Builders of small model aircraft and toy robots need a micro digital hobby servo. It turns a flap, rudder or joint to a commanded angle and holds it there. It sits in a thin wing or a small limb, so depth and mass matter most. Buyers also want quick, smooth, small corrections.

The servo drops into a panel cut-out and is held by two screws. Builders must be able to fit the micro-size horns they already own, and the pack should include horns for one-sided, paired and opposed linkages. The servo works in any attitude, in dry or damp air, but not in rain.

It is a low- to mid-priced product: cost matters, though buyers will pay something for response. We expect to make 200,000 a year. The maker moulds plastics, has a toolroom, machines and cuts small parts, and assembles. Ordinary suppliers offer motors, sensors, electronics, fasteners, and turned, stamped, sintered and cast parts.

| Need | Target or limit |
|---|---|
| Panel cut-out | 21.8 x 12 mm |
| Panel screws | two, 1.7 mm, 26.8 mm apart |
| Depth below the panel's top face | 16 mm at most |
| Height above it, with horn and screw | 14 mm at most |
| Mass without lead and horns | 7 g at most |
| Commanded travel | 180 degrees |
| Stall torque at 4.8 V | 0.124 N m |
| Working load | 0.4 kg at 10 mm radius |
| 60 degrees unloaded, 4.8 V | 0.10 s at most |
| Free play at the horn | 2 degrees at most |
| Output spline | 3.9 mm, 20 teeth |
| Linkage | 0.9 mm wire, out to at least 12 mm radius |
| Supply | 4.8 to 6 V from the receiver |
| Command | 0.5 to 2.5 ms pulse every 20 ms |
| Plug | three sockets at 2.54 mm for 0.64 mm square pins |

## Design

**Torque and speed fix the ratio**

The working load is 0.4 × 9.81 × 0.010 = 0.039 N m, about a third of the stall torque. Stall therefore sizes the teeth. The speed target asks for at least 100 rpm at the output.

A 6 x 12 mm coreless motor gives 0.72 mN m stalled and 31,000 rpm at 4.8 V. An iron-core motor would be cheaper, but its magnets pull on the rotor's slots, and it needs a kick of current to leave each one. That spoils small corrections, so I pay for the ironless rotor.

Feed resistance takes the motor's torque down to 0.72 × 9 / 9.2 = 0.704 mN m. I assume that 66% of it survives the gears. The ratio must then be at least 0.124 / (0.000704 × 0.66) = 267, and at most 310 for speed. I choose 267:1, which gives 116 rpm, or 0.086 s for 60 degrees.

**Everything stands beside the motor**

The motor stands upright at one end. The potentiometer, 9.2 mm across and 3 mm deep, hangs under a gear deck at the other end, on the output's own axis. The control board lies below it, beside the motor.

I also consider putting the motor under the potentiometer, for a shorter case. Floor, motor, potentiometer and deck then stack to about 17.2 mm, and the gears, horn and screw add 13 mm. That is 30.2 mm against the 30 mm allowed, and the motor's 1.8 mm of shaft could not reach the gears past a 3 mm potentiometer. Side by side, the deck's top is 13.6 mm above the base.

The case is 21.4 x 11.6 mm, and 11.8 mm over its two labels, which leaves 0.1 mm a side in the cut-out. The mounting tabs' undersides are 14.4 mm above the base.

**Four meshes on two axes**

The wheels can be barely 10 mm across. Three equal stages would need 6.4:1 each, or about 8:52 teeth. On my 5.75 mm centres such a wheel is about 10.2 mm over its tips, even with its profile shifted in. That leaves some 0.7 mm a side for both clearance and wall, and puts about 25 N at stall on teeth of only 0.19 module in the last mesh. Four stages fit: 8:53, 10:48, 10:28 and 8:24, in modules of 0.18, 0.2, 0.3 and 0.35. The wheels stack alternately on a fixed pin and on the output axis.

Force grows toward the output, so the tooth faces grow too: 0.55, 1.1, 1.4 and 2.7 mm, with 0.3 mm between overlapping wheels. At stall the last mesh carries 0.124 / 0.00431 = 29 N. I estimate 70 MPa at its roots, against about 110 MPa at break for glass-filled nylon. That still has to be tested.

Brass would settle the strength, but not the mass. The output gear is about 165 mm³, so it alone would gain 1.2 g in brass and take a 6 g servo past 7 g. The last three gears are therefore glass-filled nylon. The motor pinion and first gear see only about 1 N at their mesh. They are plain nylon, which fills the 0.18 module teeth well and runs quietly. Plain nylon swells in damp air, so that mesh starts with about 0.05 mm of backlash.

All the gears are injection moulded. A hob could not run out past an 8- or 10-tooth pinion that stands against its own wheel, and at this volume moulding is also the cheap route. The price is precision tooling: the gears' bores and the seats in the case need bands of 0.06 to 0.08 mm. On all but the motor pinion, gate stubs sit in wells 0.3 mm deep, away from the thrust faces.

The 1 mm gear pin is pressed into the deck and slips into the top cover, with 6.95 mm between supports. The last mesh bends it with 29 × 5.5 × 1.45 / 6.95 = 33 N mm, or about 340 MPa. Hardened steel yields well above 1000 MPa and takes that easily, so I buy a needle roller.

**One beam for the output**

The output gear is pressed 3 mm deep onto the potentiometer's flatted steel shaft. The two become one beam, carried by a sleeve in the top cover and by the potentiometer's bush. This saves a separate lower bearing. Two small crush ribs on the bore's flat take up the play between gear and sensor. The second gear spins on the same shaft and rests on a raised saddle on the deck, which also takes a push on the horn.

Stops protect the sensor. A 145-degree sector of the sleeve reaches into a groove in the output wheel and meets a 25-degree lug. That leaves 360 - 145 - 25 = 190 degrees, five past each end of the commanded travel. At stall the lug presses with about 50 N on 1.3 mm², or 39 MPa, which is close to yield for ABS. The controller therefore keeps commands inside the travel, and the stop is for mishaps. A run into it at speed adds the rotor's momentum. That blow has to be worked out before release, and stop and lug enlarged if the ABS would yield.

**A case in three layers**

The deck has to take the motor and potentiometer from below and the gears from above. So I split the case into a bottom cover, a middle case with the deck, and a top cover with the bearings and tabs. All three are clear ABS, moulded with 1.05 mm general walls and half a degree of draft. Beside the first two wheels the wall thins to about 0.75 mm.

Two pegs on one diagonal locate each seam. Two 1 x 17 mm screws on the other diagonal clamp the stack, with 3.4 mm of thread in the top cover. Four screws would leave no corners for the pegs.

**Wires, board and kit**

I buy the motor, potentiometer, pin, screws, and the lead with its plug. The board times the pulse, reads the potentiometer to about 0.2 degrees and drives the motor through a bridge. On 6 V it holds the motor to a mean of 4.8 V, so stall torque does not rise. It cuts the drive after two seconds of stall to save the winding.

The lead leaves through a slot under the lower seam, where a rib leaves 0.85 mm for 1.1 mm insulation and so grips it. The potentiometer's three thin wires fold away above the board, and the motor's two below it. No wire crosses a moving joint.

The five horns are moulded nylon: disc, single, double, tee and cross. All share one hub, whose socket is 0.03 mm under the spline so that there is no play.

**Putting it together**

The pinion goes onto the motor. Motor and potentiometer go into the middle case from below, each with adhesive. Then come the gear pin and the first, second and third gears. The output gear is pressed on while an anvil backs the shaft through the potentiometer's open back. After greasing, the top cover goes on. The board is soldered outside the case and laid on its ribs, and the bottom cover, screws and labels follow. With the two screws out, the top cover pulls off its pegs, but the gears below come out only after the output gear is pulled off its press fit. To reach the board, the labels must be peeled too, as they bridge the lower seam. I accept that at this price.

**Check against the brief**

The model still has the lead in its slot under the lower seam; the moved lead called for below is not in it yet.

- Cut-out: met by the body, at 21.4 x 11.8 mm, but missed with the lead. The 1.1 mm lead does not pass the 0.2 mm end gap, so the panel needs a small notch. To spare the builder that, the lead must be moved before release to the foot of the end wall, into a notch that is open downward too, so that it hangs straight down while the servo drops in. Its free end then goes through the bottom cover before it is soldered, as the plug would not pass, and its grip has to be worked out anew.
- Panel screws: met, with 1.9 mm holes 26.8 mm apart. The pack holds three loose 1.7 mm screws, one for the horn and two for the tabs; with only two, the builder would have to find another.
- Depth: met, 14.4 mm of the 16 allowed. The moved lead adds nothing as long as it turns out sideways within its notch, a bend that has to be tried.
- Height: met, 12.2 mm to the top of the horn screw, against 14.
- Mass: about 6 g, estimated; to be weighed.
- Travel: met, 180 degrees between stops 190 apart.
- Stall torque: 0.124 N m by calculation, with no margin. It rests on the assumed gear efficiency and must be tested.
- Working load: it needs 0.039 N m, about a third of the calculated stall torque, so the motor can move it. Whether winding and teeth bear it for long is not shown; a heat and wear test must settle that.
- Speed: 0.086 s by calculation, with no allowance for drag in the gears; to be tested.
- Free play: estimated at about 2 degrees, with no margin; to be tested.
- Spline: met, 3.9 mm with 20 teeth; horns that builders already own have yet to be tried on it.
- Plug: met, three sockets at 2.54 mm, bought for 0.64 mm square pins.
- Supply: the motor is rated for 4.8 to 6 V; the board has to be tested at both ends.
- Command and smooth, small corrections: to be tested, as they rest on the controller's firmware.
- Linkage: met by the single, tee and cross horns, for one-sided, paired and opposed linkages in turn, with 1.0 mm holes out to 12.4 mm or more. The double horn ends at 11.7 mm and the disc at 7.8 mm.
- Any attitude: met. The gear stacks float only 0.15 mm, which closes at most 0.2 of the 0.3 mm between wheels, and a hub on the rotor limits the motor's end play.
- Damp air: to be tested. I estimate that at the limits of moulding scatter one first mesh in ten loses its backlash, and that about 7% of second meshes fall under a contact ratio of 1 and run less smoothly, so the moulds must be trimmed on first articles.
- Cost: not costed; bought parts, tooling and assembly have to be priced before release.

Some weak spots stay open. There is no clutch, so a hard knock on the horn can strip teeth, and repeated stalls wear the last mesh. Knock and stall tests must show whether the output needs a clutch or wider teeth. There are no seals, only grease, so damp air reaches the board, which needs a protective lacquer that is not specified yet.

design.py (build123d, millimetres) builds the pieces and their assembly, and ends with product, the parts list, where each made piece names the folder of its shop programs. Its other words: bodies: what moves as one, the first standing still; joins: how the copies of a body hold; joints: a tree, each at 0 in the pose drawn; couples: gears, screws, belts and cables; cables: drawn only; order: each copy with the way it comes from, and how far; show: about six seconds of the product at work; beside: lies by the product; yearly: how many are made in a year; spec: the ratings, loads, sizes and flows of such a product; drives: what moves each axis; tools: tool points with their payload; tolerances: datums, sizes and fits that matter, by piece. Part 1 of 2:

FILE: design.py
"""Coreless digital micro servo, 6 g class, with its lead, five horns and three screws."""
import math

from build123d import *


# Case
CASE_L, CASE_W, CORNER_R = 21.4, 11.6, 1
WALL, DRUM_T = 1.05, 0.9  # of the case, and of the roofs of tower and lobe
DRAFT = 0.5  # degrees
LOWER_SEAM, UPPER_SEAM, ROOF, TOWER_TOP, LOBE_TOP = 5.2, 14.4, 19, 22, 21.6  # heights above the base
EDGE_R = 0.5
INSIDE_R = 0.3  # inside corners
TOWER_D, LOBE_D = 11.4, 5.6
COLLAR_D, COLLAR_H = 4.9, 0.2
PIN_CAP_D, PIN_CAP_TOP = 2.2, 22.4
TAB_SPAN, TAB_T, TAB_ROOT_W, TAB_TIP_W, TAB_R = 30, 1.2, 10.4, 8.2, 0.5
TAB_HOLE_D, TAB_HOLE_PITCH, TAB_BLEND = 1.9, 26.8, 0.4
POST_R = 1.4
POST_X, POST_Y = CASE_L / 2 - POST_R, CASE_W / 2 - POST_R
SCREW_POSTS = [(POST_X, -POST_Y), (-POST_X, POST_Y)]
PEG_POSTS = [(-POST_X, -POST_Y), (POST_X, POST_Y)]
POST_HOLE_D = 1.1  # at its waist
PEG_D, PEG_H, PEG_SEAT_H, PEG_PRESS = 1, 1.5, 1.7, 0.02  # two pressed pegs locate each case piece in the one above
HEAD_NOTCH_R, HEAD_NOTCH_H = 1, 0.8
DECK_TOP = UPPER_SEAM - 0.8  # the gear deck is sunk, which leaves room for wide teeth
DECK = DECK_TOP - WALL
RIB_T, RIB_H, RIB_X, POST_RIB_L = 0.9, 0.7, 1.5, 2.1  # ribs that hold the board
CRADLE_END = 7.6  # lower end of the motor's cradle
WHEEL_ROOM_D, WHEEL_ROOM_H = 9.95, 1.8  # hollows in the walls beside the first two wheels
TOWER_ROOM_D, LOBE_ROOM_D = 9.6, 3.95  # round the last wheel and its pinion
LEAD_IN, SEAT_LEAD_IN = 0.15, 0.3  # chamfers at fine bores and at seats
LABEL_L, LABEL_H, LABEL_R, LABEL_T, LABEL_Z = 17.4, 9.6, 1, 0.1, 8.4

# Gear train, 267:1, greased: module, then pinion and wheel, each as teeth, shift, and depth of the flank in modules
STAGES = [(0.18, (8, 0.45, 0.9), (53, -0.45, 0.7)), (0.2, (10, 0.45, 0.75), (48, -0.69, 0.6)),
          (0.3, (10, 0.35, 0.65), (28, -0.18, 0.55)), (0.35, (8, 0.35, 0.65), (24, 0.12, 0.65))]
RATIOS = [wheel[0] / pinion[0] for _, pinion, wheel in STAGES]
PRESSURE_ANGLE = 20
# Sizes are those of the dry mouldings. The first mesh is plain nylon, and has room to swell in damp air.
PINION_THINNING, WHEEL_THINNING = 0, (0.25, 0.1, 0.1, 0.1)  # of a module: all the backlash comes off the wheels, which keeps the pinions' teeth thick
ADDENDUM = 0.95  # of a module: in room air, with all play taken up, every mesh keeps a contact ratio of 1.1
OUTPUT_X = -4.9
PIN_X = OUTPUT_X + 5.75
MOTOR_X = PIN_X + 5.5
END_PLAY = 0.05  # at each of a stack's three thrust faces: it floats by 0.15
RUN_PLAY, WHEEL_GAP = 0.04, 0.3  # in the gears' precision-moulded bores, and between wheels that overlap
THRUST_D, THRUST_H = 2.2, 0.15  # pad on the deck under the first gear
SADDLE_R, SADDLE_ANGLE = 2.5, 220  # carries the second gear outside its gates, and with it a push on the horn
GATE_WELL_D, GATE_WELL_H, GATE_R = 0.9, 0.3, 1.9  # wells sink the gates' stubs below the wheels' faces
FIRST_FACE, SECOND_FACE, THIRD_FACE, OUTPUT_FACE = 0.7, 1.1, 1.4, 2.7  # wheel widths
RELIEF_R, RELIEF_H = 4.2, 0.15  # the first wheel's rim is stepped up, clear of the motor's nose
FIRST_Z = DECK_TOP + THRUST_H + END_PLAY
SECOND_Z = FIRST_Z + FIRST_FACE + WHEEL_GAP
THIRD_Z = SECOND_Z + SECOND_FACE + WHEEL_GAP
OUTPUT_Z = THIRD_Z + THIRD_FACE + WHEEL_GAP
PINION_H, PINION_END, PINION_PRESS = 2, 0.8, 0.01  # its closed end stops on the motor's shaft
PIN_D, PIN_L, PIN_Z, PIN_BOSS_D, PIN_FLOAT = 1, 9.8, 11.9, 2.8, 0.1
PIN_PRESS, PIN_PLAY = 0.01, 0.01  # the pin is pressed to the floor of its seat in the deck, and slips into the cover

# Output
SPLINE_D, SPLINE_ROOT_D, SPLINE_TOP = 3.9, 3.5, 24.9  # 3.9 mm micro servo spline
SPLINE_TEETH = 20
JOURNAL_D, JOURNAL_PLAY = 4, 0.06
SLEEVE_R, SLEEVE_H = 2.95, 0.7  # the output's bearing reaches down from the tower's roof into the wheel
GROOVE_R, GROOVE_FLOOR, RIM_T = 3.05, 0.9, 0.7  # groove in the output wheel; its rim is the upper thrust face
HORN_PILOT_D, HORN_PILOT_H = 1.45, 3.9
TRAVEL, OVERTRAVEL = 90, 5  # degrees each way
LUG_ANGLE, STOP_H, STOP_GAP = 25, 2.2, 0.1  # a lug in the groove meets the stop, a sector of the sleeve that runs on down
STOP_ANGLE = 360 - 2 * (TRAVEL + OVERTRAVEL) - LUG_ANGLE
OUTPUT_GATE_R = (JOURNAL_D / 2 + GROOVE_R) / 2  # under the lug
# The output gear is pressed onto the potentiometer's shaft, first on its round and then on its flat, down to the flat's shoulder.
# The two are then one beam, which lies in the tower's sleeve and the potentiometer's bush.
KEY_ROUND_L, KEY_FLAT_L, KEY_PRESS = 0.9, 2.1, 0.02
KEY_RIB_R, KEY_RIB_H, KEY_RIB_PITCH = 0.15, 0.04, 0.7  # two crush ribs on the bore's flat leave the shaft no backlash

# Motor, 6 x 12 coreless
MOTOR_D, MOTOR_L, MOTOR_CAP_H = 6, 12, 1
MOTOR_Z = DECK_TOP - 0.4  # its front face bears on a ledge in the deck
MOTOR_NOSE_D, MOTOR_NOSE_H, MOTOR_SHAFT_D, MOTOR_SHAFT_OUT = 2.2, 0.5, 0.7, 1.8
KNURL_D, KNURL_L, KNURL_RIDGES = 0.75, 0.9, 10  # straight knurl on the shaft, which cuts into the pinion's bore
CAN_T, STEM_D, STEM_L, BUSH_D, BUSH_L, BUSH_PLAY = 0.25, 2, 8, 1.5, 1.2, 0.02
MAGNET_D, MAGNET_L, WINDING_D, WINDING_T, WINDING_L = 4.4, 7, 5.3, 0.3, 9
WINDING_Z, COMMUTATOR_D, COMMUTATOR_L = -9.8, 1.6, 1.6
ROTOR_HUB_D, ROTOR_LIFT = 1.3, 0.1  # the rotor's hub stops under the rear bush, which keeps the pinion in mesh
MOTOR_STALL = 0.00072  # N m at 4.8 V
MOTOR_RPM = 31000  # at 4.8 V
MOTOR_OHMS, FEED_OHMS = 9, 0.2  # the winding; the bridge and the lead
GEAR_EFFICIENCY = 0.66
PINION_HOLE_D = 4.4  # the pinion passes through the deck
SEAT_PLAY, GLUE_GAP = 0.02, 0.06  # across the seats that locate motor and potentiometer, and round the potentiometer's body

# Potentiometer, 5 kilohm
POT_D, POT_H = 9.2, 3
POT_FLOOR, POT_FLOAT = 0.8, 0.2  # the shaft floats, so that the potentiometer does not bear a push on the horn
POT_BACK_D = 1.2  # its back is open: an anvil backs the shaft while the output gear is pressed on
POT_BUSH_D, POT_BUSH_H, POT_PLAY = 3, 1, 0.03
POT_COLLAR_D, POT_SHAFT_D, POT_FLAT = 1.8, 1.4, 0.4  # the flat lies POT_FLAT off the axis
POT_PEG_D, POT_PEG_R = 1, 3.2  # keys the body into the deck
POT_TAG_X, POT_TAG_PITCH, POT_TAG_L, POT_TAG_W, POT_TAG_T = -3, 2, 1, 0.9, 0.3
POT_SEAT_H, POT_SEAT_ANGLE = 2.4, 80

# Limits, under and over, of the moulded fits that set the meshes, and the zone of motor and output axes, from the gear pin
PIN_FIT, SHAFT_FIT, BUSH_FIT = [-0.03, 0.03], [-0.03, 0.035], [-0.035, 0.04]
KEY_FIT, JOURNAL_FIT, MOTOR_FIT, AXIS_ZONE = [-0.02, 0.045], [-0.045, 0.025], [-0.04, 0.04], 0.11

# Control board: its front faces the bottom cover
BOARD_L, BOARD_W, BOARD_T, BOARD_X = 12.6, 9.2, 0.8, -3.2
BOARD_NOTCH_R, BOARD_R, BOARD_PLAY = 1.5, 0.5, 0.15
BOARD_TOP = LOWER_SEAM + BOARD_T
LEAD_PAD_X, LEAD_PAD_PITCH = -4.95, 1.2  # on the board
POT_PAD_X = -2.45
MOTOR_PAD_X, MOTOR_PAD_PITCH = 5.35, 2

# Screws: diameter, length, head diameter, head height, pitch
CASE_SCREW, CASE_THREAD_L = (1, 17, 1.8, 0.7, 0.35), 5
HORN_SCREW = (1.7, 4, 3, 1.1, 0.65)
CASE_PILOT_D, CASE_PILOT_H = 0.8, 3.9

# Horns
ARM_T, HUB_D, HUB_H = 1.3, 5.7, 3.4
HORN_BLEND = 0.5  # between arms, lobes and hub
SOCKET_H, SOCKET_PRESS, SOCKET_LEAD_IN = 2.3, 0.03, 0.5  # a horn is pushed onto the spline, and has no play
HORN_HOLE_D, HORN_HEAD_D, HORN_HEAD_H = 1.9, 3.4, 0.5  # seat of the horn screw
LINK_D, LINK_PITCH = 1, 2
DISC_D, DISC_LINKS = 19.2, 7.8
SINGLE_REACH, SINGLE_TIP_R = 12.4, 1.8
DOUBLE_REACH, DOUBLE_TIP_R = 11.7, 1.5
TEE_REACH, TEE_ROOT_R, TEE_NECK_R, TEE_NOSE, TEE_EAR_Y, TEE_EAR_R = 13.2, 2.5, 2.1, 0.3, 2.8, 2
CROSS_REACH, CROSS_ROOT_R, CROSS_TIP_R, CROSS_SHORT, CROSS_SHORT_R = 13.7, 2.6, 1.9, 6.2, 2.4

# Lead and JR-style plug for 0.64 mm square pins at 2.54 mm
WIRE_D, INNER_WIRE_D = 1.1, 0.5
POT_FOLD_X, POT_FOLD_R, MOTOR_FOLD_X, MOTOR_FOLD_R = -0.5, 0.75, -3, 1.5  # the inner wires' slack lies in one fold each
LEAD_SLOT_W, LEAD_GRIP_T, LEAD_GRIP_H = 3.4, 0.5, 0.25  # a rib across the slot squeezes the insulation
LEAD_Z = LOWER_SEAM - WIRE_D / 2
PLUG_PITCH, PLUG_W, PLUG_T, PLUG_L = 2.54, 7.8, 2.5, 13
PLUG_GRIP_L, PLUG_GRIP_SIDE, PLUG_GRIP_BACK, PLUG_GRIP_STEP = 4.5, 0.6, 0.2, 0.1
PLUG_CAVITY, PLUG_MOUTH, PLUG_FRONT, PLUG_SLIT = 1.7, 0.9, 0.8, 0.3
PLUG_WINDOW_Z, PLUG_WINDOW_L, PLUG_WINDOW_DEPTH, PLUG_LANCE_L = 3, 2.2, 0.6, 3
CONTACT_W, CONTACT_T, CONTACT_BOX_L, CONTACT_L = 1.5, 0.2, 4.2, 10.5
PLUG_PLACE = Location((2.6, 60.1, 3.5), (-56, -28.5, 78))
# The middle wire on its way to the plug: x, y, z and the ribbon's roll in degrees
LEAD_WAY = [(-15.5, 0, 5.8, -15), (-19.6, -2, 6.9, -35), (-26.6, -1.6, 7.4, -30), (-34.8, 0, 7.8, 10), (-41.8, 1.2, 8, 50),
            (-48.7, 5.3, 8, 60), (-53.4, 12.3, 8, 60), (-55.8, 22.6, 8, 85), (-54.8, 34.4, 8, 125), (-51.9, 44.3, 8, 160),
            (-48, 54.1, 8.5, 205), (-42.9, 64.6, 9.5, 245), (-35.8, 73.6, 11, 280), (-27.7, 80.4, 12.5, 295), (-20.1, 80.6, 13.2, 315),
            (-11.4, 76.2, 13, 325), (-6.2, 73.6, 12.1, 325)]

UP = (Align.CENTER, Align.CENTER, Align.MIN)
DOWN = (Align.CENTER, Align.CENTER, Align.MAX)


def polar(radius, angle):
    return radius * math.cos(math.radians(angle)), radius * math.sin(math.radians(angle))


def lean(depth):
    """How far a drafted face leans over a depth."""
    return depth * math.tan(math.radians(DRAFT))


def level(z, x=0):
    return Plane((x, 0, z))


def drafted(outline, depth, edge_r=0):
    """A drafted extrusion; edge_r rounds the edges of its far face."""
    with BuildPart() as feature:
        extrude(outline, depth, taper=DRAFT)
        if edge_r:
            fillet(feature.edges().group_by(Axis.Z)[-1], edge_r)
    return feature.part


def hung(feature, z):
    """The feature, hanging down from the height z."""
    return feature.moved(Location((0, 0, z), (180, 0, 0)))


def mouth(d, size):
    """The lead-in of a bore that opens downward."""
    with BuildPart() as cone:
        Cone(d / 2 + size, d / 2 - size, 2 * size, align=UP)
    return cone.part


def gear_outline(module, teeth, shift, depth, thinning, first_tooth):
    """Involute spur teeth, whose flanks run into fully rounded roots; one tooth points along the angle first_tooth."""
    alpha = math.radians(PRESSURE_ANGLE)
    pitch_r = module * teeth / 2
    base_r, foot_r, tip_r = pitch_r * math.cos(alpha), pitch_r + module * (shift - depth), pitch_r + module * (shift + ADDENDUM)
    radii = [foot_r + (tip_r - foot_r) * (k / 4) ** 1.5 for k in range(5)]

    def roll(r):
        return math.acos(min(base_r / r, 1))

    def half_tooth(r):
        return math.degrees((math.pi / 2 + 2 * shift * math.tan(alpha) - thinning) / teeth + math.tan(alpha) - alpha - math.tan(roll(r)) + roll(r))

    step, foot = 360 / teeth, half_tooth(foot_r)
    with BuildLine() as tooth:
        for side in (-1, 1):
            for arc in (radii[:3], radii[2:]):
                ThreePointArc(*(polar(r, side * half_tooth(r)) for r in arc))
        ThreePointArc(*(polar(tip_r, side * half_tooth(tip_r)) for side in (-1, 0, 1)))
        TangentArc(polar(foot_r, foot), polar(foot_r, step - foot), tangent=polar(-1, foot - math.degrees(roll(foot_r))))
    return Face(Wire([edge.rotate(Axis.Z, first_tooth + k * step) for k in range(teeth) for edge in tooth.edges()]))


def pinion_outline(stage, toward):
    """The pinion of a stage, with a tooth toward its wheel."""
    module, pinion, _ = STAGES[stage]
    return gear_outline(module, *pinion, PINION_THINNING, toward)


def wheel_outline(stage, toward):
    """The wheel of a stage, with a gap toward its pinion."""
    module, _, wheel = STAGES[stage]
    return gear_outline(module, *wheel, WHEEL_THINNING[stage], toward + 180 / wheel[0])


def spline_outline(press):
    """The serration of the output shaft; with a press, that of a horn's socket."""
    step = 360 / SPLINE_TEETH
    corners = [(SPLINE_ROOT_D, -0.4), (SPLINE_D, -0.12), (SPLINE_D, 0.12), (SPLINE_ROOT_D, 0.4)]
    with BuildSketch() as outline:
        Polygon(*[polar((d - press) / 2, (k + at) * step) for k in range(SPLINE_TEETH) for d, at in corners], align=None)
    return outline.sketch


def sector(inner_r, outer_r, middle, angle, plane):
    """A piece of a ring that spans an angle about the direction middle."""
    with BuildSketch(plane) as ring:
        Circle(outer_r)
        Circle(inner_r, mode=Mode.SUBTRACT)
        Polygon((0, 0), *(polar(2 * outer_r, middle + k * angle / 4) for k in range(-2, 3)), align=None, mode=Mode.INTERSECT)
    return ring.sketch


def case_outline():
    with BuildSketch() as outline:
        RectangleRounded(CASE_L, CASE_W, CORNER_R)
    return outline.sketch


def room(depth, wall=WALL):
    """The inside of a case piece, between its four corner posts, with rounded corners."""
    with BuildPart() as hollow:
        with BuildSketch():
            Rectangle(CASE_L - 2 * wall, CASE_W - 2 * wall)
            with Locations(*SCREW_POSTS, *PEG_POSTS):
                Circle(POST_R, mode=Mode.SUBTRACT)
        extrude(amount=depth, taper=DRAFT)
        fillet(hollow.edges().filter_by_position(Axis.Z, depth / 4, depth + 1), INSIDE_R)
    return hollow.part


def board_ribs(z):
    """Four ribs on the side walls, under or over the board's rim; those at the lead end lean on the corner posts."""
    with BuildSketch(level(z)) as ribs:
        with GridLocations(0, CASE_W - 2 * WALL, 1, 2):
            with Locations((RIB_X, 0)):
                Rectangle(RIB_T, 2 * RIB_H)
            with Locations((-POST_X, 0)):
                Rectangle(POST_RIB_L, 2 * RIB_H, align=(Align.MIN, Align.CENTER))
    return ribs.sketch


def cradle_outline():
    """Holds the motor: a half ring that is tied to both side walls, and a pad on the end wall."""
    with BuildSketch() as cradle:
        with Locations((MOTOR_X, 0)):
            Circle(MOTOR_D / 2 + WALL)
            Rectangle(CASE_W, CASE_W, align=(Align.MIN, Align.CENTER), mode=Mode.SUBTRACT)
            Rectangle(RIB_T, CASE_W - WALL)
        with Locations((CASE_L / 2 - WALL, 0)):
            Rectangle(2 * RIB_H, 2 * RIB_T)
    return cradle.sketch


def peg():
    """A straight locating peg with a tapered tip."""
    with BuildPart() as part:
        Cylinder(PEG_D / 2, PEG_H - SEAT_LEAD_IN, align=UP)
        with Locations((0, 0, PEG_H)):
            Cone(PEG_D / 2, PEG_D / 2 - LEAD_IN, SEAT_LEAD_IN, align=DOWN)
    return part.part


def peg_seat(depth):
    """A straight seat that grips a peg; beyond it a drafted hole cores out the post."""
    r = (PEG_D - PEG_PRESS) / 2
    with BuildPart() as hole:
        Cylinder(r, PEG_SEAT_H, align=UP)
        add(mouth(2 * r, LEAD_IN))
        with Locations((0, 0, PEG_SEAT_H)):
            Cone(r, r - lean(depth - PEG_SEAT_H), depth - PEG_SEAT_H, align=UP)
    return hole.part


def post_hole(depth):
    """A drafted hole in a corner post, widest at its lower end."""
    with BuildPart() as hole:
        Cone(POST_HOLE_D / 2 + lean(depth), POST_HOLE_D / 2, depth, align=UP)
    return hole.part


def make_bottom_cover():
    with BuildPart() as cover:
        add(hung(drafted(case_outline(), LOWER_SEAM, EDGE_R), LOWER_SEAM))
        add(hung(room(LOWER_SEAM - WALL), LOWER_SEAM), mode=Mode.SUBTRACT)
        extrude(board_ribs(WALL), LOWER_SEAM - WALL, taper=DRAFT)
        with BuildSketch(level(WALL)):  # pads over the screw heads
            with Locations(*SCREW_POSTS):
                Circle(HEAD_NOTCH_R + WALL)
            Rectangle(CASE_L - WALL, CASE_W - WALL, mode=Mode.INTERSECT)
        extrude(amount=HEAD_NOTCH_H)
        with BuildSketch():  # notches for the screw heads, open at the corner
            for x, y in SCREW_POSTS:
                with Locations((x + math.copysign(HEAD_NOTCH_R, x), y + math.copysign(HEAD_NOTCH_R, y))):
                    RectangleRounded(4 * HEAD_NOTCH_R, 4 * HEAD_NOTCH_R, HEAD_NOTCH_R)
        extrude(amount=HEAD_NOTCH_H, mode=Mode.SUBTRACT)
        with Locations(*SCREW_POSTS):
            add(hung(post_hole(LOWER_SEAM), LOWER_SEAM), mode=Mode.SUBTRACT)
        with Locations(*PEG_POSTS):  # cored from below
            add(post_hole(LOWER_SEAM - WALL), mode=Mode.SUBTRACT)
            with Locations((0, 0, LOWER_SEAM)):
                add(peg())
        with Locations((-CASE_L / 2, 0, LOWER_SEAM)):  # slot that grips the lead
            Box(3 * WALL, LEAD_SLOT_W, WIRE_D, align=DOWN, mode=Mode.SUBTRACT)
        with Locations(((WALL - CASE_L) / 2, 0, LOWER_SEAM - WIRE_D)):
            Box(LEAD_GRIP_T, LEAD_SLOT_W, LEAD_GRIP_H, align=UP)
    return cover.part


def make_middle_case():
    height, deck, deck_top = UPPER_SEAM - LOWER_SEAM, DECK - LOWER_SEAM, DECK_TOP - LOWER_SEAM
    cradle, pin = CRADLE_END - LOWER_SEAM, PIN_Z - LOWER_SEAM
    motor_seat_d, motor_seat_h, bush_seat_d = MOTOR_D + SEAT_PLAY, MOTOR_Z - CRADLE_END, POT_BUSH_D + SEAT_PLAY
    with BuildPart() as case:
        add(drafted(case_outline(), height))
        add(room(deck), mode=Mode.SUBTRACT)
        add(hung(room(height - deck_top, WALL + lean(height)), height), mode=Mode.SUBTRACT)
        with Locations((PIN_X, 0, deck_top)):
            Cylinder(WHEEL_ROOM_D / 2, WHEEL_ROOM_H, align=UP, mode=Mode.SUBTRACT)
        add(hung(drafted(board_ribs(0), deck - BOARD_T - BOARD_PLAY), deck))
        add(hung(drafted(cradle_outline(), deck - cradle), deck))
        extrude(sector(POT_D / 2 - WALL, POT_D / 2 + WALL, 0, POT_SEAT_ANGLE, level(deck, OUTPUT_X)), -POT_SEAT_H)  # potentiometer seat
        extrude(sector(SADDLE_R, SADDLE_R + WALL, 180, SADDLE_ANGLE, level(deck_top, OUTPUT_X)), SECOND_Z - END_PLAY - DECK_TOP)
        with BuildSketch(level(deck, PIN_X)):  # boss of the gear pin, webbed to the cradle
            Circle(PIN_BOSS_D / 2)
            Rectangle(MOTOR_X - PIN_X, RIB_T, align=(Align.MIN, Align.CENTER))
        extrude(amount=pin - WALL - deck)
        with Locations((PIN_X, 0, deck_top)):
            Cylinder(THRUST_D / 2, THRUST_H, align=UP)
            add(hung(mouth(PIN_D, LEAD_IN), THRUST_H), mode=Mode.SUBTRACT)
        with Locations((PIN_X, 0, pin)):
            Cylinder((PIN_D - PIN_PRESS) / 2, PIN_L, align=UP, mode=Mode.SUBTRACT)
        with Locations((MOTOR_X, 0, cradle)):
            Cone(motor_seat_d / 2 + lean(motor_seat_h), motor_seat_d / 2, motor_seat_h, align=UP, mode=Mode.SUBTRACT)
            add(mouth(motor_seat_d, SEAT_LEAD_IN), mode=Mode.SUBTRACT)
            Cylinder(PINION_HOLE_D / 2, height, align=UP, mode=Mode.SUBTRACT)
        with Locations((OUTPUT_X, 0, deck)):
            Cylinder((POT_D + GLUE_GAP) / 2, POT_H, align=DOWN, mode=Mode.SUBTRACT)
            Cylinder(bush_seat_d / 2, WALL, align=UP, mode=Mode.SUBTRACT)
            add(mouth(bush_seat_d, SEAT_LEAD_IN), mode=Mode.SUBTRACT)
            with Locations((POT_PEG_R, 0)):
                Cylinder((POT_PEG_D + SEAT_PLAY) / 2, WALL, align=UP, mode=Mode.SUBTRACT)
                add(mouth(POT_PEG_D, LEAD_IN), mode=Mode.SUBTRACT)
        with Locations(*SCREW_POSTS):  # drafted from both ends
            add(post_hole(height / 2), mode=Mode.SUBTRACT)
            add(hung(post_hole(height / 2), height), mode=Mode.SUBTRACT)
        with Locations(*PEG_POSTS):
            add(peg_seat(deck), mode=Mode.SUBTRACT)
            with Locations((0, 0, height)):
                add(peg())
    return case.part


def tab_blend():
    """The fillet between the tab at the motor end and its wall."""
    with BuildPart() as blend:
        with BuildSketch(Plane.XZ):
            with Locations((CASE_L / 2 - lean(TAB_T + TAB_BLEND) + TAB_BLEND, TAB_T + TAB_BLEND)):
                Rectangle(2 * TAB_BLEND, TAB_BLEND, align=(Align.MAX, Align.MAX))
                Circle(TAB_BLEND, mode=Mode.SUBTRACT)
        extrude(amount=CASE_W / 2 - CORNER_R, both=True)
    return blend.part


def make_top_cover():
    roof, tower, lobe = ROOF - UPPER_SEAM, TOWER_TOP - UPPER_SEAM, LOBE_TOP - UPPER_SEAM
    drums = [(OUTPUT_X, TOWER_D / 2, tower), (PIN_X, LOBE_D / 2, lobe)]  # tower over the output, lobe over the gear pin
    ceiling = tower - DRUM_T
    with BuildPart() as cover:
        add(drafted(case_outline(), roof, EDGE_R))
        for x, r, top in drums:
            with BuildSketch(level(roof - DRUM_T, x), mode=Mode.PRIVATE) as drum:
                Circle(r)
            add(drafted(drum.sketch, top - roof + DRUM_T, EDGE_R))
        with Locations((OUTPUT_X, 0, tower)):
            Cone(COLLAR_D / 2, COLLAR_D / 2 - COLLAR_H / 2, COLLAR_H, align=UP)
        with Locations((PIN_X, 0, lobe)):
            Cylinder(PIN_CAP_D / 2, PIN_CAP_TOP - LOBE_TOP, align=UP)
        fillet(cover.edges().sort_by(Axis.Z)[-1], INSIDE_R)
        with BuildSketch() as tabs:
            corners = [(POST_X + DRUM_T, TAB_ROOT_W / 2), (TAB_SPAN / 2, TAB_TIP_W / 2)]
            side = corners + [(x, -y) for x, y in reversed(corners)]
            Polygon(*reversed(side + [(-x, -y) for x, y in side]), align=None)
            ends = tabs.vertices().group_by(Axis.X)
            fillet(ends[0] + ends[-1], TAB_R)
            with GridLocations(TAB_HOLE_PITCH, 0, 2, 1):
                Circle(TAB_HOLE_D / 2, mode=Mode.SUBTRACT)
        extrude(amount=TAB_T)
        with PolarLocations(0, 2):
            add(tab_blend())
        add(room(roof - WALL), mode=Mode.SUBTRACT)
        with BuildSketch():
            with Locations((OUTPUT_X, 0), (PIN_X, 0)):
                Circle(WHEEL_ROOM_D / 2)
        extrude(amount=WHEEL_ROOM_H, mode=Mode.SUBTRACT)
        for (x, _, top), d, start in zip(drums, (TOWER_ROOM_D, LOBE_ROOM_D), (0, roof - 2 * WALL)):
            with BuildSketch(level(start, x), mode=Mode.PRIVATE) as drum:
                Circle(d / 2)
            add(drafted(drum.sketch, top - DRUM_T - start, LEAD_IN), mode=Mode.SUBTRACT)
        with Locations((OUTPUT_X, 0, ceiling)):  # the output's upper bearing, with a bevel at its root
            Cylinder(SLEEVE_R, SLEEVE_H, align=DOWN)
            Cone(SLEEVE_R, SLEEVE_R + STOP_GAP, STOP_GAP, align=DOWN)
            with Locations((0, 0, -SLEEVE_H)):
                add(mouth(JOURNAL_D, SEAT_LEAD_IN), mode=Mode.SUBTRACT)
        extrude(sector(JOURNAL_D / 2, SLEEVE_R, 180, STOP_ANGLE, level(ceiling - STOP_H, OUTPUT_X)), STOP_H)
        with Locations((OUTPUT_X, 0, ceiling - STOP_H)):  # its bore runs on down the stop, behind the last mesh
            Cylinder((JOURNAL_D + JOURNAL_PLAY) / 2, tower, align=UP, mode=Mode.SUBTRACT)
            add(mouth(JOURNAL_D, LEAD_IN), mode=Mode.SUBTRACT)
        with Locations((PIN_X, 0, lobe - DRUM_T)):  # seat of the gear pin
            Cylinder((PIN_D + PIN_PLAY) / 2, PIN_Z + PIN_L + PIN_FLOAT - LOBE_TOP + DRUM_T, align=UP, mode=Mode.SUBTRACT)
            add(mouth(PIN_D, LEAD_IN), mode=Mode.SUBTRACT)
        with Locations(*SCREW_POSTS):
            Cylinder(CASE_PILOT_D / 2, CASE_PILOT_H, align=UP, mode=Mode.SUBTRACT)
            add(mouth(CASE_PILOT_D, LEAD_IN), mode=Mode.SUBTRACT)
        with Locations(*PEG_POSTS):
            add(peg_seat(roof - WALL), mode=Mode.SUBTRACT)
    return cover.part


def make_label():
    with BuildPart() as label:
        with BuildSketch():
            RectangleRounded(LABEL_L, LABEL_H, LABEL_R)
        extrude(amount=LABEL_T)
    return label.part


def gate_places(radius, count):
    return [polar(radius, k * 360 / count) for k in range(count)]


def compound_gear(stage, toward, face, height, shaft_d):
    """The wheel of one stage under the pinion of the next."""
    with BuildPart() as gear:
        extrude(wheel_outline(stage, toward), face, dir=(0, 0, 1))
        extrude(pinion_outline(stage + 1, 0 if stage == 1 else 180), height, dir=(0, 0, 1))
        Cylinder((shaft_d + RUN_PLAY) / 2, height, align=UP, mode=Mode.SUBTRACT)
        add(mouth(shaft_d, LEAD_IN), mode=Mode.SUBTRACT)
        with Locations(*gate_places(GATE_R, 3)):
            Cylinder(GATE_WELL_D / 2, GATE_WELL_H, align=UP, mode=Mode.SUBTRACT)
    return gear.part


def make_first_gear():
    with BuildPart() as gear:
        add(compound_gear(0, 0, FIRST_FACE, THIRD_Z - END_PLAY - FIRST_Z, PIN_D))
        with BuildSketch():
            Circle(WHEEL_ROOM_D / 2)
            Circle(RELIEF_R, mode=Mode.SUBTRACT)
        extrude(amount=RELIEF_H, mode=Mode.SUBTRACT)
    return gear.part


def make_second_gear():
    return compound_gear(1, 0, SECOND_FACE, OUTPUT_Z - END_PLAY - SECOND_Z, POT_SHAFT_D)


def make_third_gear():
    return compound_gear(2, 180, THIRD_FACE, LOBE_TOP - DRUM_T - END_PLAY - THIRD_Z, PIN_D)


def make_output_gear():
    top, journal, ceiling = SPLINE_TOP - OUTPUT_Z, TOWER_TOP + COLLAR_H - OUTPUT_Z, TOWER_TOP - DRUM_T - OUTPUT_Z
    rim, lug = ceiling - END_PLAY, ceiling - SLEEVE_H - STOP_GAP
    with BuildPart() as gear:
        extrude(spline_outline(0), top)
        with Locations((0, 0, top)):  # lead-in for the horn
            Cone(SPLINE_D / 2 - SEAT_LEAD_IN + top, SPLINE_D / 2 - SEAT_LEAD_IN, top, align=DOWN, mode=Mode.INTERSECT)
        extrude(wheel_outline(3, 0), OUTPUT_FACE, dir=(0, 0, 1))
        Cylinder(GROOVE_R + RIM_T, rim, align=UP)
        with Locations((0, 0, lug)):
            Cylinder(GROOVE_R, rim - lug, align=UP, mode=Mode.SUBTRACT)
        Cylinder(JOURNAL_D / 2, journal, align=UP)
        extrude(sector(JOURNAL_D / 2, GROOVE_R, 180, 360 - LUG_ANGLE, level(GROOVE_FLOOR)), lug - GROOVE_FLOOR, mode=Mode.SUBTRACT)
        Cylinder((POT_SHAFT_D - KEY_PRESS) / 2, KEY_ROUND_L, align=UP, mode=Mode.SUBTRACT)
        with BuildSketch():
            add(key_outline(KEY_PRESS))
            with Locations((POT_FLAT - KEY_PRESS / 2 - KEY_RIB_H + KEY_RIB_R, 0)):
                with GridLocations(0, KEY_RIB_PITCH, 1, 2):
                    Circle(KEY_RIB_R, mode=Mode.SUBTRACT)
        extrude(amount=top - HORN_PILOT_H, mode=Mode.SUBTRACT)
        add(mouth(POT_SHAFT_D, LEAD_IN), mode=Mode.SUBTRACT)
        with Locations((0, 0, top)):
            Cylinder(HORN_PILOT_D / 2, HORN_PILOT_H, align=DOWN, mode=Mode.SUBTRACT)
        add(hung(mouth(HORN_PILOT_D, LEAD_IN), top), mode=Mode.SUBTRACT)
        with Locations(*gate_places(OUTPUT_GATE_R, 1)):
            Cylinder(GATE_WELL_D / 2, GATE_WELL_H, align=UP, mode=Mode.SUBTRACT)
    return gear.part


def key_outline(press):
    """The flatted end of the potentiometer's shaft; with a press, the output gear's bore."""
    with BuildSketch() as key:
        Circle((POT_SHAFT_D - press) / 2)
        with Locations((POT_FLAT - press / 2, 0)):
            Rectangle(POT_SHAFT_D, 2 * POT_SHAFT_D, align=(Align.MIN, Align.CENTER), mode=Mode.SUBTRACT)
    return key.sketch


def make_motor_pinion():
    """Its closed end lies on z = 0."""
    bore_r = (MOTOR_SHAFT_D - PINION_PRESS) / 2
    with BuildPart() as pinion:
        extrude(pinion_outline(0, 180), PINION_H, dir=(0, 0, 1))
        with Locations((0, 0, PINION_H)):
            Cylinder(bore_r, PINION_H - PINION_END, align=DOWN, mode=Mode.SUBTRACT)
            Cone(bore_r, KNURL_D / 2 + PINION_PRESS, SEAT_LEAD_IN, align=DOWN, mode=Mode.SUBTRACT)  # lead-in for the knurl
    return pinion.part


def make_gear_pin():
    with BuildPart() as pin:
        Cylinder(PIN_D / 2, PIN_L, align=UP)
        chamfer(pin.edges().filter_by(GeomType.CIRCLE), 0.1)
    return pin.part


def make_motor_can():
    """The drawn can, with the stem that carries the bushes and the magnet."""
    with BuildPart() as can:
        Cylinder(MOTOR_D / 2, MOTOR_L - MOTOR_CAP_H, align=DOWN)
        fillet(can.edges().sort_by(Axis.Z)[-1], INSIDE_R)
        with Locations((0, 0, -CAN_T)):
            Cylinder(MOTOR_D / 2 - CAN_T, MOTOR_L, align=DOWN, mode=Mode.SUBTRACT)
        Cylinder(MOTOR_NOSE_D / 2, MOTOR_NOSE_H, align=UP)
        Cylinder(STEM_D / 2, STEM_L, align=DOWN)
        Hole(BUSH_D / 2)
    return can.part


def make_motor_bush():
    with BuildPart() as bush:
        Cylinder(BUSH_D / 2, BUSH_L, align=UP)
        Hole((MOTOR_SHAFT_D + BUSH_PLAY) / 2)
    return bush.part


def make_motor_magnet():
    with BuildPart() as magnet:
        Cylinder(MAGNET_D / 2, MAGNET_L, align=UP)
        Hole(STEM_D / 2)
    return magnet.part


def make_motor_winding():
    """The ironless copper cup on its disc, with the thrust hub inside and the commutator behind."""
    with BuildPart() as winding:
        Cylinder(WINDING_D / 2, WINDING_L, align=UP)
        with Locations((0, 0, 2 * WINDING_T)):
            Cylinder(WINDING_D / 2 - WINDING_T, WINDING_L, align=UP, mode=Mode.SUBTRACT)
        Cylinder(ROTOR_HUB_D / 2, -STEM_L - ROTOR_LIFT - WINDING_Z, align=UP)
        Cylinder(COMMUTATOR_D / 2, COMMUTATOR_L, align=DOWN)
        Hole(MOTOR_SHAFT_D / 2)
    return winding.part


def make_motor_cap():
    """The brush holder; the two leads leave at its side."""
    with BuildPart() as cap:
        Cylinder(MOTOR_D / 2, MOTOR_CAP_H, align=UP)
        chamfer(cap.edges().sort_by(Axis.Z)[0], LEAD_IN)
        Cylinder(MOTOR_D / 2 - CAN_T, 2 * MOTOR_CAP_H, align=UP)
        with Locations((0, 0, 2 * MOTOR_CAP_H)):
            Hole(COMMUTATOR_D / 2 + END_PLAY, COMMUTATOR_L - LEAD_IN)
    return cap.part


def make_motor_shaft():
    with BuildPart() as shaft:
        with Locations((0, 0, MOTOR_SHAFT_OUT)):
            Cylinder(MOTOR_SHAFT_D / 2, MOTOR_SHAFT_OUT - WINDING_Z + COMMUTATOR_L, align=DOWN)
        chamfer(shaft.edges().sort_by(Axis.Z)[-1], LEAD_IN)
        with BuildSketch(level(MOTOR_SHAFT_OUT - KNURL_L - 0.2)):
            Polygon(*(polar((KNURL_D, MOTOR_SHAFT_D - LEAD_IN)[k % 2] / 2, k * 180 / KNURL_RIDGES) for k in range(2 * KNURL_RIDGES)), align=None)
        extrude(amount=KNURL_L)
    return shaft.part


def make_pot_body():
    with BuildPart() as body:
        Cylinder(POT_D / 2, POT_H, align=DOWN)
        chamfer(body.edges().filter_by(GeomType.CIRCLE), SEAT_LEAD_IN)
        Cylinder(POT_BUSH_D / 2, POT_BUSH_H, align=UP)
        with Locations((POT_PEG_R, 0)):
            Cylinder(POT_PEG_D / 2, POT_BUSH_H, align=UP)
        with Locations((POT_TAG_X, 0, -POT_H)):  # solder tags
            with GridLocations(0, POT_TAG_PITCH, 1, 3):
                Box(POT_TAG_T, POT_TAG_W, POT_TAG_L, align=DOWN)
        with Locations((0, 0, POT_BUSH_H)):
            Hole((POT_COLLAR_D + POT_PLAY) / 2, POT_BUSH_H + POT_H - POT_FLOOR + POT_FLOAT)
            Hole(POT_BACK_D / 2)
    return body.part


def make_pot_shaft():
    foot, shoulder = POT_FLOOR - POT_H, OUTPUT_Z + KEY_ROUND_L - DECK
    with BuildPart() as shaft:
        with Locations((0, 0, foot)):
            Cylinder(POT_COLLAR_D / 2, POT_BUSH_H - foot, align=UP)
        Cylinder(POT_SHAFT_D / 2, shoulder, align=UP)
        extrude(key_outline(0), shoulder + KEY_FLAT_L)
        chamfer(shaft.edges().group_by(Axis.Z)[-1], 0.1)
    return shaft.part


def board_outline():
    with BuildSketch() as outline:
        RectangleRounded(BOARD_L, BOARD_W, BOARD_R)
        with Locations((-POST_X - BOARD_X, POST_Y), (-POST_X - BOARD_X, -POST_Y)):
            Circle(BOARD_NOTCH_R, mode=Mode.SUBTRACT)
    return outline.sketch


def make_control_board():
    with BuildPart() as board:
        extrude(board_outline(), BOARD_T)
    return board.part


def pan_screw(d, length, head_d, head_h, pitch):
    """A thread-forming pan-head screw with a cross recess."""
    with BuildPart() as screw:
        Cylinder(head_d / 2, head_h, align=UP)
        fillet(screw.edges().sort_by(Axis.Z)[-1], 0.55 * head_h)
        Cylinder(d / 2, length, align=DOWN)
        chamfer(screw.edges().sort_by(Axis.Z)[0], pitch / 2)
        for plane in (Plane.XZ, Plane.YZ):
            with BuildSketch(plane):
                Polygon((-0.3 * head_d, head_h), (-0.1 * head_d, 0.25 * head_h), (0.1 * head_d, 0.25 * head_h), (0.3 * head_d, head_h), align=None)
            extrude(amount=0.07 * head_d, both=True, mode=Mode.SUBTRACT)
    return screw.part


def make_case_screw():
    return pan_screw(*CASE_SCREW)


def make_horn_screw():
    return pan_screw(*HORN_SCREW)


def arm_outline(root_r, tip_r, reach, angles):
    """Tapered arms with round ends."""
    slant = math.degrees(math.acos((root_r - tip_r) / reach))
    (x0, y0), (x1, y1) = polar(root_r, slant), polar(tip_r, slant)
    with BuildSketch() as arms:
        Circle(root_r)
        for angle in angles:
            Polygon((x0, -y0), (reach + x1, -y1), (reach + x1, y1), (x0, y0), align=None, rotation=angle)
            with Locations(polar(reach, angle)):
                Circle(tip_r)
    return arms.sketch


def link_row(reach, count, angles):
    """Places of the linkage holes, from each tip inward."""
    return [polar(reach - k * LINK_PITCH, angle) for angle in angles for k in range(count)]


def blended(plate):
    """The plate with its inside corners rounded."""
    with BuildSketch() as outline:
        add(plate)
        face = outline.face()
        inner = [v for v in outline.vertices() if sum(face.is_inside(Vector(v) + polar(0.05, a)) for a in range(0, 360, 10)) > 19]
        fillet(inner, HORN_BLEND)
    return outline.sketch


def horn(plate, links):
    """A flat plate with its linkage holes, under a hub with the spline socket and the screw's seat."""
    with BuildPart() as part:
        extrude(plate, ARM_T)
        with Locations((0, 0, ARM_T)):
            Cone(HUB_D / 2, HUB_D / 2 - 2 * lean(HUB_H - ARM_T), HUB_H - ARM_T, align=UP)
        Cylinder(HUB_D / 2, ARM_T, align=UP)
        with BuildSketch(level(HUB_H)):
            add(spline_outline(SOCKET_PRESS))
        extrude(amount=-SOCKET_H, mode=Mode.SUBTRACT)
        add(hung(mouth(SPLINE_ROOT_D, SOCKET_LEAD_IN), HUB_H), mode=Mode.SUBTRACT)
        Cylinder(HORN_HOLE_D / 2, HUB_H, align=UP, mode=Mode.SUBTRACT)
        Cylinder(HORN_HEAD_D / 2, HORN_HEAD_H, align=UP, mode=Mode.SUBTRACT)
        with Locations(*links):
            Cylinder(LINK_D / 2, ARM_T, align=UP, mode=Mode.SUBTRACT)
    return part.part


def make_disc_horn():
    with BuildSketch() as plate:
        Circle(DISC_D / 2)
    return horn(plate.sketch, link_row(DISC_LINKS, 2, (45, 135, 225, 315)))


def make_single_horn():
    return horn(arm_outline(HUB_D / 2, SINGLE_TIP_R, SINGLE_REACH, [0]), link_row(SINGLE_REACH, 5, [0]))


def make_double_horn():
    return horn(arm_outline(HUB_D / 2, DOUBLE_TIP_R, DOUBLE_REACH, (0, 180)), link_row(DOUBLE_REACH, 4, (0, 180)))


def make_tee_horn():
    ears = [(TEE_REACH, TEE_EAR_Y), (TEE_REACH, -TEE_EAR_Y)]
    with BuildSketch() as plate:
        add(arm_outline(TEE_ROOT_R, TEE_NECK_R, TEE_REACH + TEE_NOSE, [0]))
        with Locations(*ears):
            Circle(TEE_EAR_R)
        Circle(HUB_D / 2)
    return horn(blended(plate.sketch), ears + link_row(TEE_REACH, 5, [0]))


def make_cross_horn():
    with BuildSketch() as plate:
        add(arm_outline(CROSS_ROOT_R, CROSS_TIP_R, CROSS_REACH, (0, 180)))
        SlotCenterToCenter(2 * CROSS_SHORT, 2 * CROSS_SHORT_R, rotation=90)
    return horn(blended(plate.sketch), link_row(CROSS_REACH, 5, (0, 180)) + link_row(CROSS_SHORT + LINK_D / 2, 2, (90, 270)))


def make_plug_housing():
    """Mouths on z = 0, wires toward +z, latch windows toward +y, ground on the +x side."""
    with BuildPart() as housing:
        Box(PLUG_W, PLUG_T, PLUG_L, align=UP)
        chamfer(housing.edges().filter_by(Axis.Z), LEAD_IN)
        with Locations(((PLUG_GRIP_SIDE - PLUG_GRIP_STEP) / 2, (PLUG_GRIP_STEP - PLUG_GRIP_BACK) / 2, PLUG_L)):  # the grip stands proud all round
            Box(PLUG_W + PLUG_GRIP_SIDE + PLUG_GRIP_STEP, PLUG_T + PLUG_GRIP_BACK + PLUG_GRIP_STEP, PLUG_GRIP_L, align=DOWN)
        with Locations((0, PLUG_T / 2, PLUG_WINDOW_Z)):
            Box(PLUG_W, 2 * PLUG_WINDOW_DEPTH, PLUG_WINDOW_L, align=UP, mode=Mode.SUBTRACT)
        with GridLocations(PLUG_PITCH, 0, 3, 1):
            Box(PLUG_MOUTH, PLUG_MOUTH, PLUG_L, align=UP, mode=Mode.SUBTRACT)
            with Locations((0, 0, PLUG_FRONT)):
                Box(PLUG_CAVITY, PLUG_CAVITY, PLUG_L, align=UP, mode=Mode.SUBTRACT)
            with Locations((0, PLUG_T / 2, PLUG_WINDOW_Z + PLUG_WINDOW_L)):  # slits that free the latch lances
                with GridLocations(PLUG_CAVITY - PLUG_SLIT, 0, 2, 1):
                    Box(PLUG_SLIT, PLUG_T - PLUG_CAVITY, PLUG_LANCE_L, align=UP, mode=Mode.SUBTRACT)
        with BuildSketch():  # funnels for the pins
            with GridLocations(PLUG_PITCH, 0, 3, 1):
                Rectangle(PLUG_CAVITY, PLUG_CAVITY)
        extrude(amount=PLUG_MOUTH / 2, taper=45, mode=Mode.SUBTRACT)
    return housing.part


def make_plug_contact():
    """A box socket with an open crimp barrel behind it."""
    inner = CONTACT_W - 2 * CONTACT_T
    with BuildPart() as contact:
        Box(CONTACT_W, CONTACT_W, CONTACT_L, align=UP)
        Box(inner, inner, CONTACT_L, align=UP, mode=Mode.SUBTRACT)
        with Locations((0, CONTACT_W / 2, CONTACT_BOX_L)):
            Box(CONTACT_W, CONTACT_W, PLUG_LANCE_L, align=UP, mode=Mode.SUBTRACT)
    return contact.part


def lying_screw(x, y, heading):
    d, length, head_d, _, pitch = HORN_SCREW
    tilt = math.degrees(math.atan((head_d - d) / 2 / (length - pitch / 2)))
    return Location((x, y, head_d / 2 * math.cos(math.radians(tilt))), (0, 0, heading)) * Rotation(0, tilt - 90, 0)


def lead_wire(side, finish):
    """One wire of the flat lead, from its pad to its contact: side is 1 for ground, 0 for supply, -1 for signal."""
    way = [Vector(-CASE_L / 2, 0, LEAD_Z), *(Vector(row[:3]) for row in LEAD_WAY), (PLUG_PLACE * Pos(0, 0, PLUG_L)).position]
    points = [((BOARD_X + LEAD_PAD_X, -side * LEAD_PAD_PITCH, LEAD_Z), (-1, 0, 0)), ((-CASE_L / 2 - 0.3, -side * WIRE_D, LEAD_Z), (-1, 0, 0))]
    for before, here, after, row in zip(way, way[1:], way[2:], LEAD_WAY):
        along = (after - before).normalized()
        flat = Vector(0, 0, 1).cross(along).normalized()
        across, up = polar(side * WIRE_D, row[3])
        points.append((tuple(here + flat * across + along.cross(flat) * up), tuple(along)))
    inward = tuple(-Plane(PLUG_PLACE).z_dir)
    points += [(tuple((PLUG_PLACE * Pos(side * PLUG_PITCH, 0, z)).position), inward) for z in (PLUG_L, CONTACT_L - 1)]
    return wire(WIRE_D, finish, points)


def motor_wire(side, finish):
    """From the motor's cap along the floor, round a fold, and back and up into its hole in the board."""
    near, far = side * MOTOR_PAD_PITCH / 2, side * (MOTOR_PAD_PITCH / 2 + 1.6 * MOTOR_FOLD_R)
    cap, pad = MOTOR_X - math.sqrt((MOTOR_D / 2) ** 2 - near ** 2), BOARD_X + MOTOR_PAD_X
    low = MOTOR_Z - MOTOR_L + MOTOR_CAP_H / 2
    high = low + 1.2 * MOTOR_FOLD_R - INNER_WIRE_D
    return wire(INNER_WIRE_D, finish, [
        ((cap, near, low), (-1, 0, 0)), ((MOTOR_FOLD_X, far, low), (-1, 0, 0)),
        ((MOTOR_FOLD_X - MOTOR_FOLD_R, (near + far) / 2, (low + high) / 2), tuple(Vector(0, near - far, high - low).normalized())),
        ((MOTOR_FOLD_X, near, high), (1, 0, 0)), ((pad - LOWER_SEAM + high, near, high), (1, 0, 0)), ((pad, near, LOWER_SEAM), (0, 0, 1))])


def pot_wire(side, finish):
    """From its tag along the potentiometer's underside, round a fold, back over the bridge, and down into its hole in the board."""
    y, tag, pad = side * POT_TAG_PITCH, OUTPUT_X + POT_TAG_X + POT_TAG_T / 2, BOARD_X + POT_PAD_X
    high = DECK - POT_H - POT_TAG_L / 3
    low = high - 2 * POT_FOLD_R
    return wire(INNER_WIRE_D, finish, [
        ((tag, y, high), (1, 0, 0)), ((POT_FOLD_X, y, high), (1, 0, 0)), ((POT_FOLD_X + POT_FOLD_R, y, high - POT_FOLD_R), (0, 0, -1)),
        ((POT_FOLD_X, y, low), (-1, 0, 0)), ((pad + low - BOARD_TOP, y, low), (-1, 0, 0)), ((pad, y, BOARD_TOP), (0, 0, -1))])


def wire(d, finish, points):
    return {"d": d, "finish": finish, "through": [["frame", [round(v, 2) for v in at], [round(v, 3) for v in way]] for at, way in points]}


def gear_hinge(name, x, z):
    return {"name": name, "type": "hinge", "on": "frame", "moves": name, "at": [x, 0, z], "axis": [0, 0, 1]}


def fit(at, limits):
    return {"at": [round(v, 2) for v in at], "size": limits}


def placed_fit(at, limits):
    return {**fit(at, limits), "position": AXIS_ZONE}

CASE_RESIN = "ABS"  # a clear grade
CASE_FINISH, NYLON = "clear #009fe3 plastic", "#e9e8ee plastic"
MOTOR = "coreless motor 6 x 12, knurled shaft 0.7, end play 0.15, 4.8 to 6 V, 31000 rpm, 0.72 mN m and 0.53 A stalled"
POT = "servo potentiometer 9 mm, 5k linear, 210 deg, flatted steel shaft 1.4, open back"
PLUG = "servo lead with JR plug, 3 x 28 AWG, 3 crimp sockets at 2.54 mm"
RATIO = math.prod(RATIOS)
STALL = round(MOTOR_STALL * MOTOR_OHMS / (MOTOR_OHMS + FEED_OHMS) * RATIO * GEAR_EFFICIENCY, 3)
LOAD_R = 10  # radius on the horn at which a servo is rated
HORNS = ["Disc horn", "Single horn", "Double horn", "Tee horn", "Cross horn"]
MOTOR_PARTS = ["Motor can-1", "Motor cap-1", "Motor bush-1", "Motor bush-2", "Motor magnet-1", "Motor winding-1", "Motor shaft-1"]
POT_PARTS = ["Potentiometer body-1", "Potentiometer shaft-1"]
LOOSE = [f"{name}-1" for name in HORNS] + ["Horn screw-1", "Horn screw-2", "Horn screw-3"]  # one for the horn, two for the tabs
ABOVE, BELOW = [0, 0, 1], [0, 0, -1]
MIDDLE_H, SEAM_Y = UPPER_SEAM - LOWER_SEAM, (CASE_W - WALL) / 2
DECK_FITS = [fit((PIN_X + PIN_D / 2, 0, DECK - LOWER_SEAM), PIN_FIT), placed_fit((OUTPUT_X, 0, DECK - LOWER_SEAM + WALL / 2), BUSH_FIT),
             placed_fit((MOTOR_X - MOTOR_D / 2, 0, DECK - LOWER_SEAM), MOTOR_FIT),
             *[fit((x + PEG_D / 2, y, MIDDLE_H + PEG_H / 2), PIN_FIT) for x, y in PEG_POSTS]]
COVER_FITS = [fit((PIN_X + PIN_D / 2, 0, LOBE_TOP - UPPER_SEAM - DRUM_T / 2), PIN_FIT), placed_fit((OUTPUT_X, 0, TOWER_TOP - UPPER_SEAM), BUSH_FIT),
              *[fit((x, y, PEG_H / 2), PIN_FIT) for x, y in PEG_POSTS]]

if __name__ == "__main__":
    assembly = Compound(children=[
        Location((0, 0, LOWER_SEAM)) * make_middle_case(),  # Middle case-1
        Location((0, 0, 0)) * make_bottom_cover(),  # Bottom cover-1
        Location((0, 0, UPPER_SEAM)) * make_top_cover(),  # Top cover-1
        *[Location((x, y, HEAD_NOTCH_H), (180, 0, 0)) * make_case_screw() for x, y in SCREW_POSTS],  # Case screw
        *[Rotation(0, 0, turn) * Location((0, -CASE_W / 2, LABEL_Z), (90, 0, 0)) * make_label() for turn in (0, 180)],  # Label
        Location((MOTOR_X, 0, MOTOR_Z)) * make_motor_can(),  # Motor can-1
        Location((MOTOR_X, 0, MOTOR_Z - MOTOR_L)) * make_motor_cap(),  # Motor cap-1
        *[Location((MOTOR_X, 0, MOTOR_Z + z)) * make_motor_bush() for z in (MOTOR_NOSE_H - BUSH_L, -STEM_L)],  # Motor bush
        Location((MOTOR_X, 0, MOTOR_Z - STEM_L)) * make_motor_magnet(),  # Motor magnet-1
        Location((MOTOR_X, 0, MOTOR_Z + WINDING_Z)) * make_motor_winding(),  # Motor winding-1
        Location((MOTOR_X, 0, MOTOR_Z)) * make_motor_shaft(),  # Motor shaft-1
        Location((MOTOR_X, 0, MOTOR_Z + MOTOR_SHAFT_OUT + PINION_END), (180, 0, 0)) * make_motor_pinion(),  # Motor pinion-1
        Location((OUTPUT_X, 0, DECK)) * make_pot_body(),  # Potentiometer body-1
        Location((OUTPUT_X, 0, DECK)) * make_pot_shaft(),  # Potentiometer shaft-1
        Location((PIN_X, 0, PIN_Z)) * make_gear_pin(),  # Gear pin-1
        Location((PIN_X, 0, FIRST_Z)) * make_first_gear(),  # First gear-1
        Location((OUTPUT_X, 0, SECOND_Z)) * make_second_gear(),  # Second gear-1
        Location((PIN_X, 0, THIRD_Z)) * make_third_gear(),  # Third gear-1
        Location((OUTPUT_X, 0, OUTPUT_Z)) * make_output_gear(),  # Output gear-1
        Location((BOARD_X, 0, BOARD_TOP), (180, 0, 0)) * make_control_board(),  # Control board-1
        PLUG_PLACE * make_plug_housing(),  # Plug housing-1
        *[PLUG_PLACE * Location((k * PLUG_PITCH, 0, PLUG_FRONT)) * make_plug_contact() for k in (-1, 0, 1)],  # Plug contact
        Location((-17.4, 43.3, 0)) * make_disc_horn(),  # Disc horn-1
        Location((18.6, 45, 0), (0, 0, 179)) * make_single_horn(),  # Single horn-1
        Location((14.5, 24.5, 0), (0, 0, -11)) * make_double_horn(),  # Double horn-1
        Location((52.8, 48.1, 0), (0, 0, 177)) * make_tee_horn(),  # Tee horn-1
        Location((51.1, 21.1, 0), (0, 0, -4)) * make_cross_horn(),  # Cross horn-1
        *[lying_screw(*place) * make_horn_screw() for place in ((29.6, 67.1, 8), (46.3, 67, -5), (38, 67.3, 3))],  # Horn screw
    ])

product = {
    "name": "Coreless digital micro servo, 6 g",
    "yearly": 200000,
    "pieces": {
        "Middle case": {"folder": "middle_case", "material": CASE_RESIN, "finish": CASE_FINISH},
        "Bottom cover": {"folder": "bottom_cover", "material": CASE_RESIN, "finish": CASE_FINISH},
        "Top cover": {"folder": "top_cover", "material": CASE_RESIN, "finish": CASE_FINISH},
        "Label": {"folder": "label", "material": "PET", "finish": "#e0a038 plastic"},
        "Motor pinion": {"folder": "motor_pinion", "material": "PA6", "finish": "white plastic"},
        "First gear": {"folder": "first_gear", "material": "PA6", "finish": "white plastic"},
        "Second gear": {"folder": "second_gear", "material": "PA6-GF30", "finish": "white plastic"},
        "Third gear": {"folder": "third_gear", "material": "PA6-GF30", "finish": "white plastic"},
        "Output gear": {"folder": "output_gear", "material": "PA6-GF30", "finish": NYLON},
        "Control board": {"folder": "control_board", "material": "FR4", "finish": "green plastic"},
        **{name: {"folder": name.lower().replace(" ", "_"), "material": "PA6", "finish": NYLON} for name in HORNS},
        "Gear pin": {"bought": "needle roller 1 x 9.8, DIN 5402, hardened and ground", "material": "hardened steel", "finish": "steel", "grams": 0.06},
        "Case screw": {"bought": "thread-forming screw for plastics 1 x 17, pan head, cross recess PH00", "material": "steel, nickel plated", "finish": "nickel", "grams": 0.12,
                       "threads": [{"male": True, "d": CASE_SCREW[0], "pitch": -CASE_SCREW[4], "from": [0, 0, CASE_THREAD_L - CASE_SCREW[1]], "to": [0, 0, -CASE_SCREW[1]]}]},
        "Horn screw": {"bought": "thread-forming screw for plastics 1.7 x 4, pan head, cross recess PH0", "material": "steel, nickel plated", "finish": "nickel", "grams": 0.1,
                       "threads": [{"male": True, "d": HORN_SCREW[0], "pitch": -HORN_SCREW[4], "from": [0, 0, 0], "to": [0, 0, -HORN_SCREW[1]]}]},
        "Motor can": {"bought": MOTOR, "material": "steel, nickel plated", "finish": "nickel", "grams": 0.55},
        "Motor bush": {"bought": MOTOR, "material": "sintered bronze", "finish": "bronze", "grams": 0.012},
        "Motor magnet": {"bought": MOTOR, "material": "neodymium iron boron", "finish": "dark grey paint", "grams": 0.63},
        "Motor winding": {"bought": MOTOR, "material": "copper", "finish": "copper", "grams": 0.33},
        "Motor cap": {"bought": MOTOR, "material": "PBT", "finish": "grey plastic", "grams": 0.05},
        "Motor shaft": {"bought": MOTOR, "material": "stainless steel", "finish": "steel", "grams": 0.05},
        "Potentiometer body": {"bought": POT, "material": "PBT", "finish": "black plastic", "grams": 0.5},
        "Potentiometer shaft": {"bought": POT, "material": "stainless steel", "finish": "steel", "grams": 0.1},
        "Plug housing": {"bought": PLUG, "material": "PBT", "finish": "#22222b plastic", "grams": 0.22},
        "Plug contact": {"bought": PLUG, "material": "phosphor bronze, gold plated", "finish": "gold", "grams": 0.07},
    },
    "bodies": {
        "frame": ["Middle case-1"],
        "output": ["Output gear-1", "Potentiometer shaft-1"],
        "third gear": ["Third gear-1"],
        "second gear": ["Second gear-1"],
        "first gear": ["First gear-1"],
        "rotor": ["Motor shaft-1", "Motor winding-1", "Motor pinion-1"],
    },
    "joins": [
        ["Motor can-1", "Middle case-1", "glue"],
        ["Potentiometer body-1", "Middle case-1", "glue"],
        ["Motor pinion-1", "Motor shaft-1", "press"],
        ["Output gear-1", "Potentiometer shaft-1", "press"],
        *[[piece, "Middle case-1", "press"] for piece in ("Gear pin-1", "Top cover-1", "Bottom cover-1")],
        *[[label, piece, "glue"] for label in ("Label-1", "Label-2") for piece in ("Middle case-1", "Bottom cover-1")],
    ],
    "joints": [
        {**gear_hinge("output", OUTPUT_X, TOWER_TOP), "range": [-TRAVEL, TRAVEL]},
        gear_hinge("third gear", PIN_X, THIRD_Z),
        gear_hinge("second gear", OUTPUT_X, SECOND_Z),  # it runs on the potentiometer's shaft, which turns with the output
        gear_hinge("first gear", PIN_X, FIRST_Z),
        gear_hinge("rotor", MOTOR_X, MOTOR_Z),
    ],
    "couples": [
        {"follows": "third gear", "drive": "output", "ratio": -RATIOS[3], "between": ["Third gear-1", "Output gear-1"]},
        {"follows": "second gear", "drive": "third gear", "ratio": -RATIOS[2], "between": ["Second gear-1", "Third gear-1"]},
        {"follows": "first gear", "drive": "second gear", "ratio": -RATIOS[1], "between": ["First gear-1", "Second gear-1"]},
        {"follows": "rotor", "drive": "first gear", "ratio": -RATIOS[0], "between": ["Motor pinion-1", "First gear-1"]},
    ],
    "drives": [{"joint": "output", "by": ["Motor can-1", "Motor shaft-1"], "rated": round(STALL / 3, 3), "peak": STALL, "speed": round(6 * MOTOR_RPM / RATIO), "brake": False}],
    "tools": [{"on": "Output gear-1", "at": [OUTPUT_X + LOAD_R, 0, SPLINE_TOP], "payload_kg": 0.4}],  # the load acts on a fitted horn, with the tabs screwed down
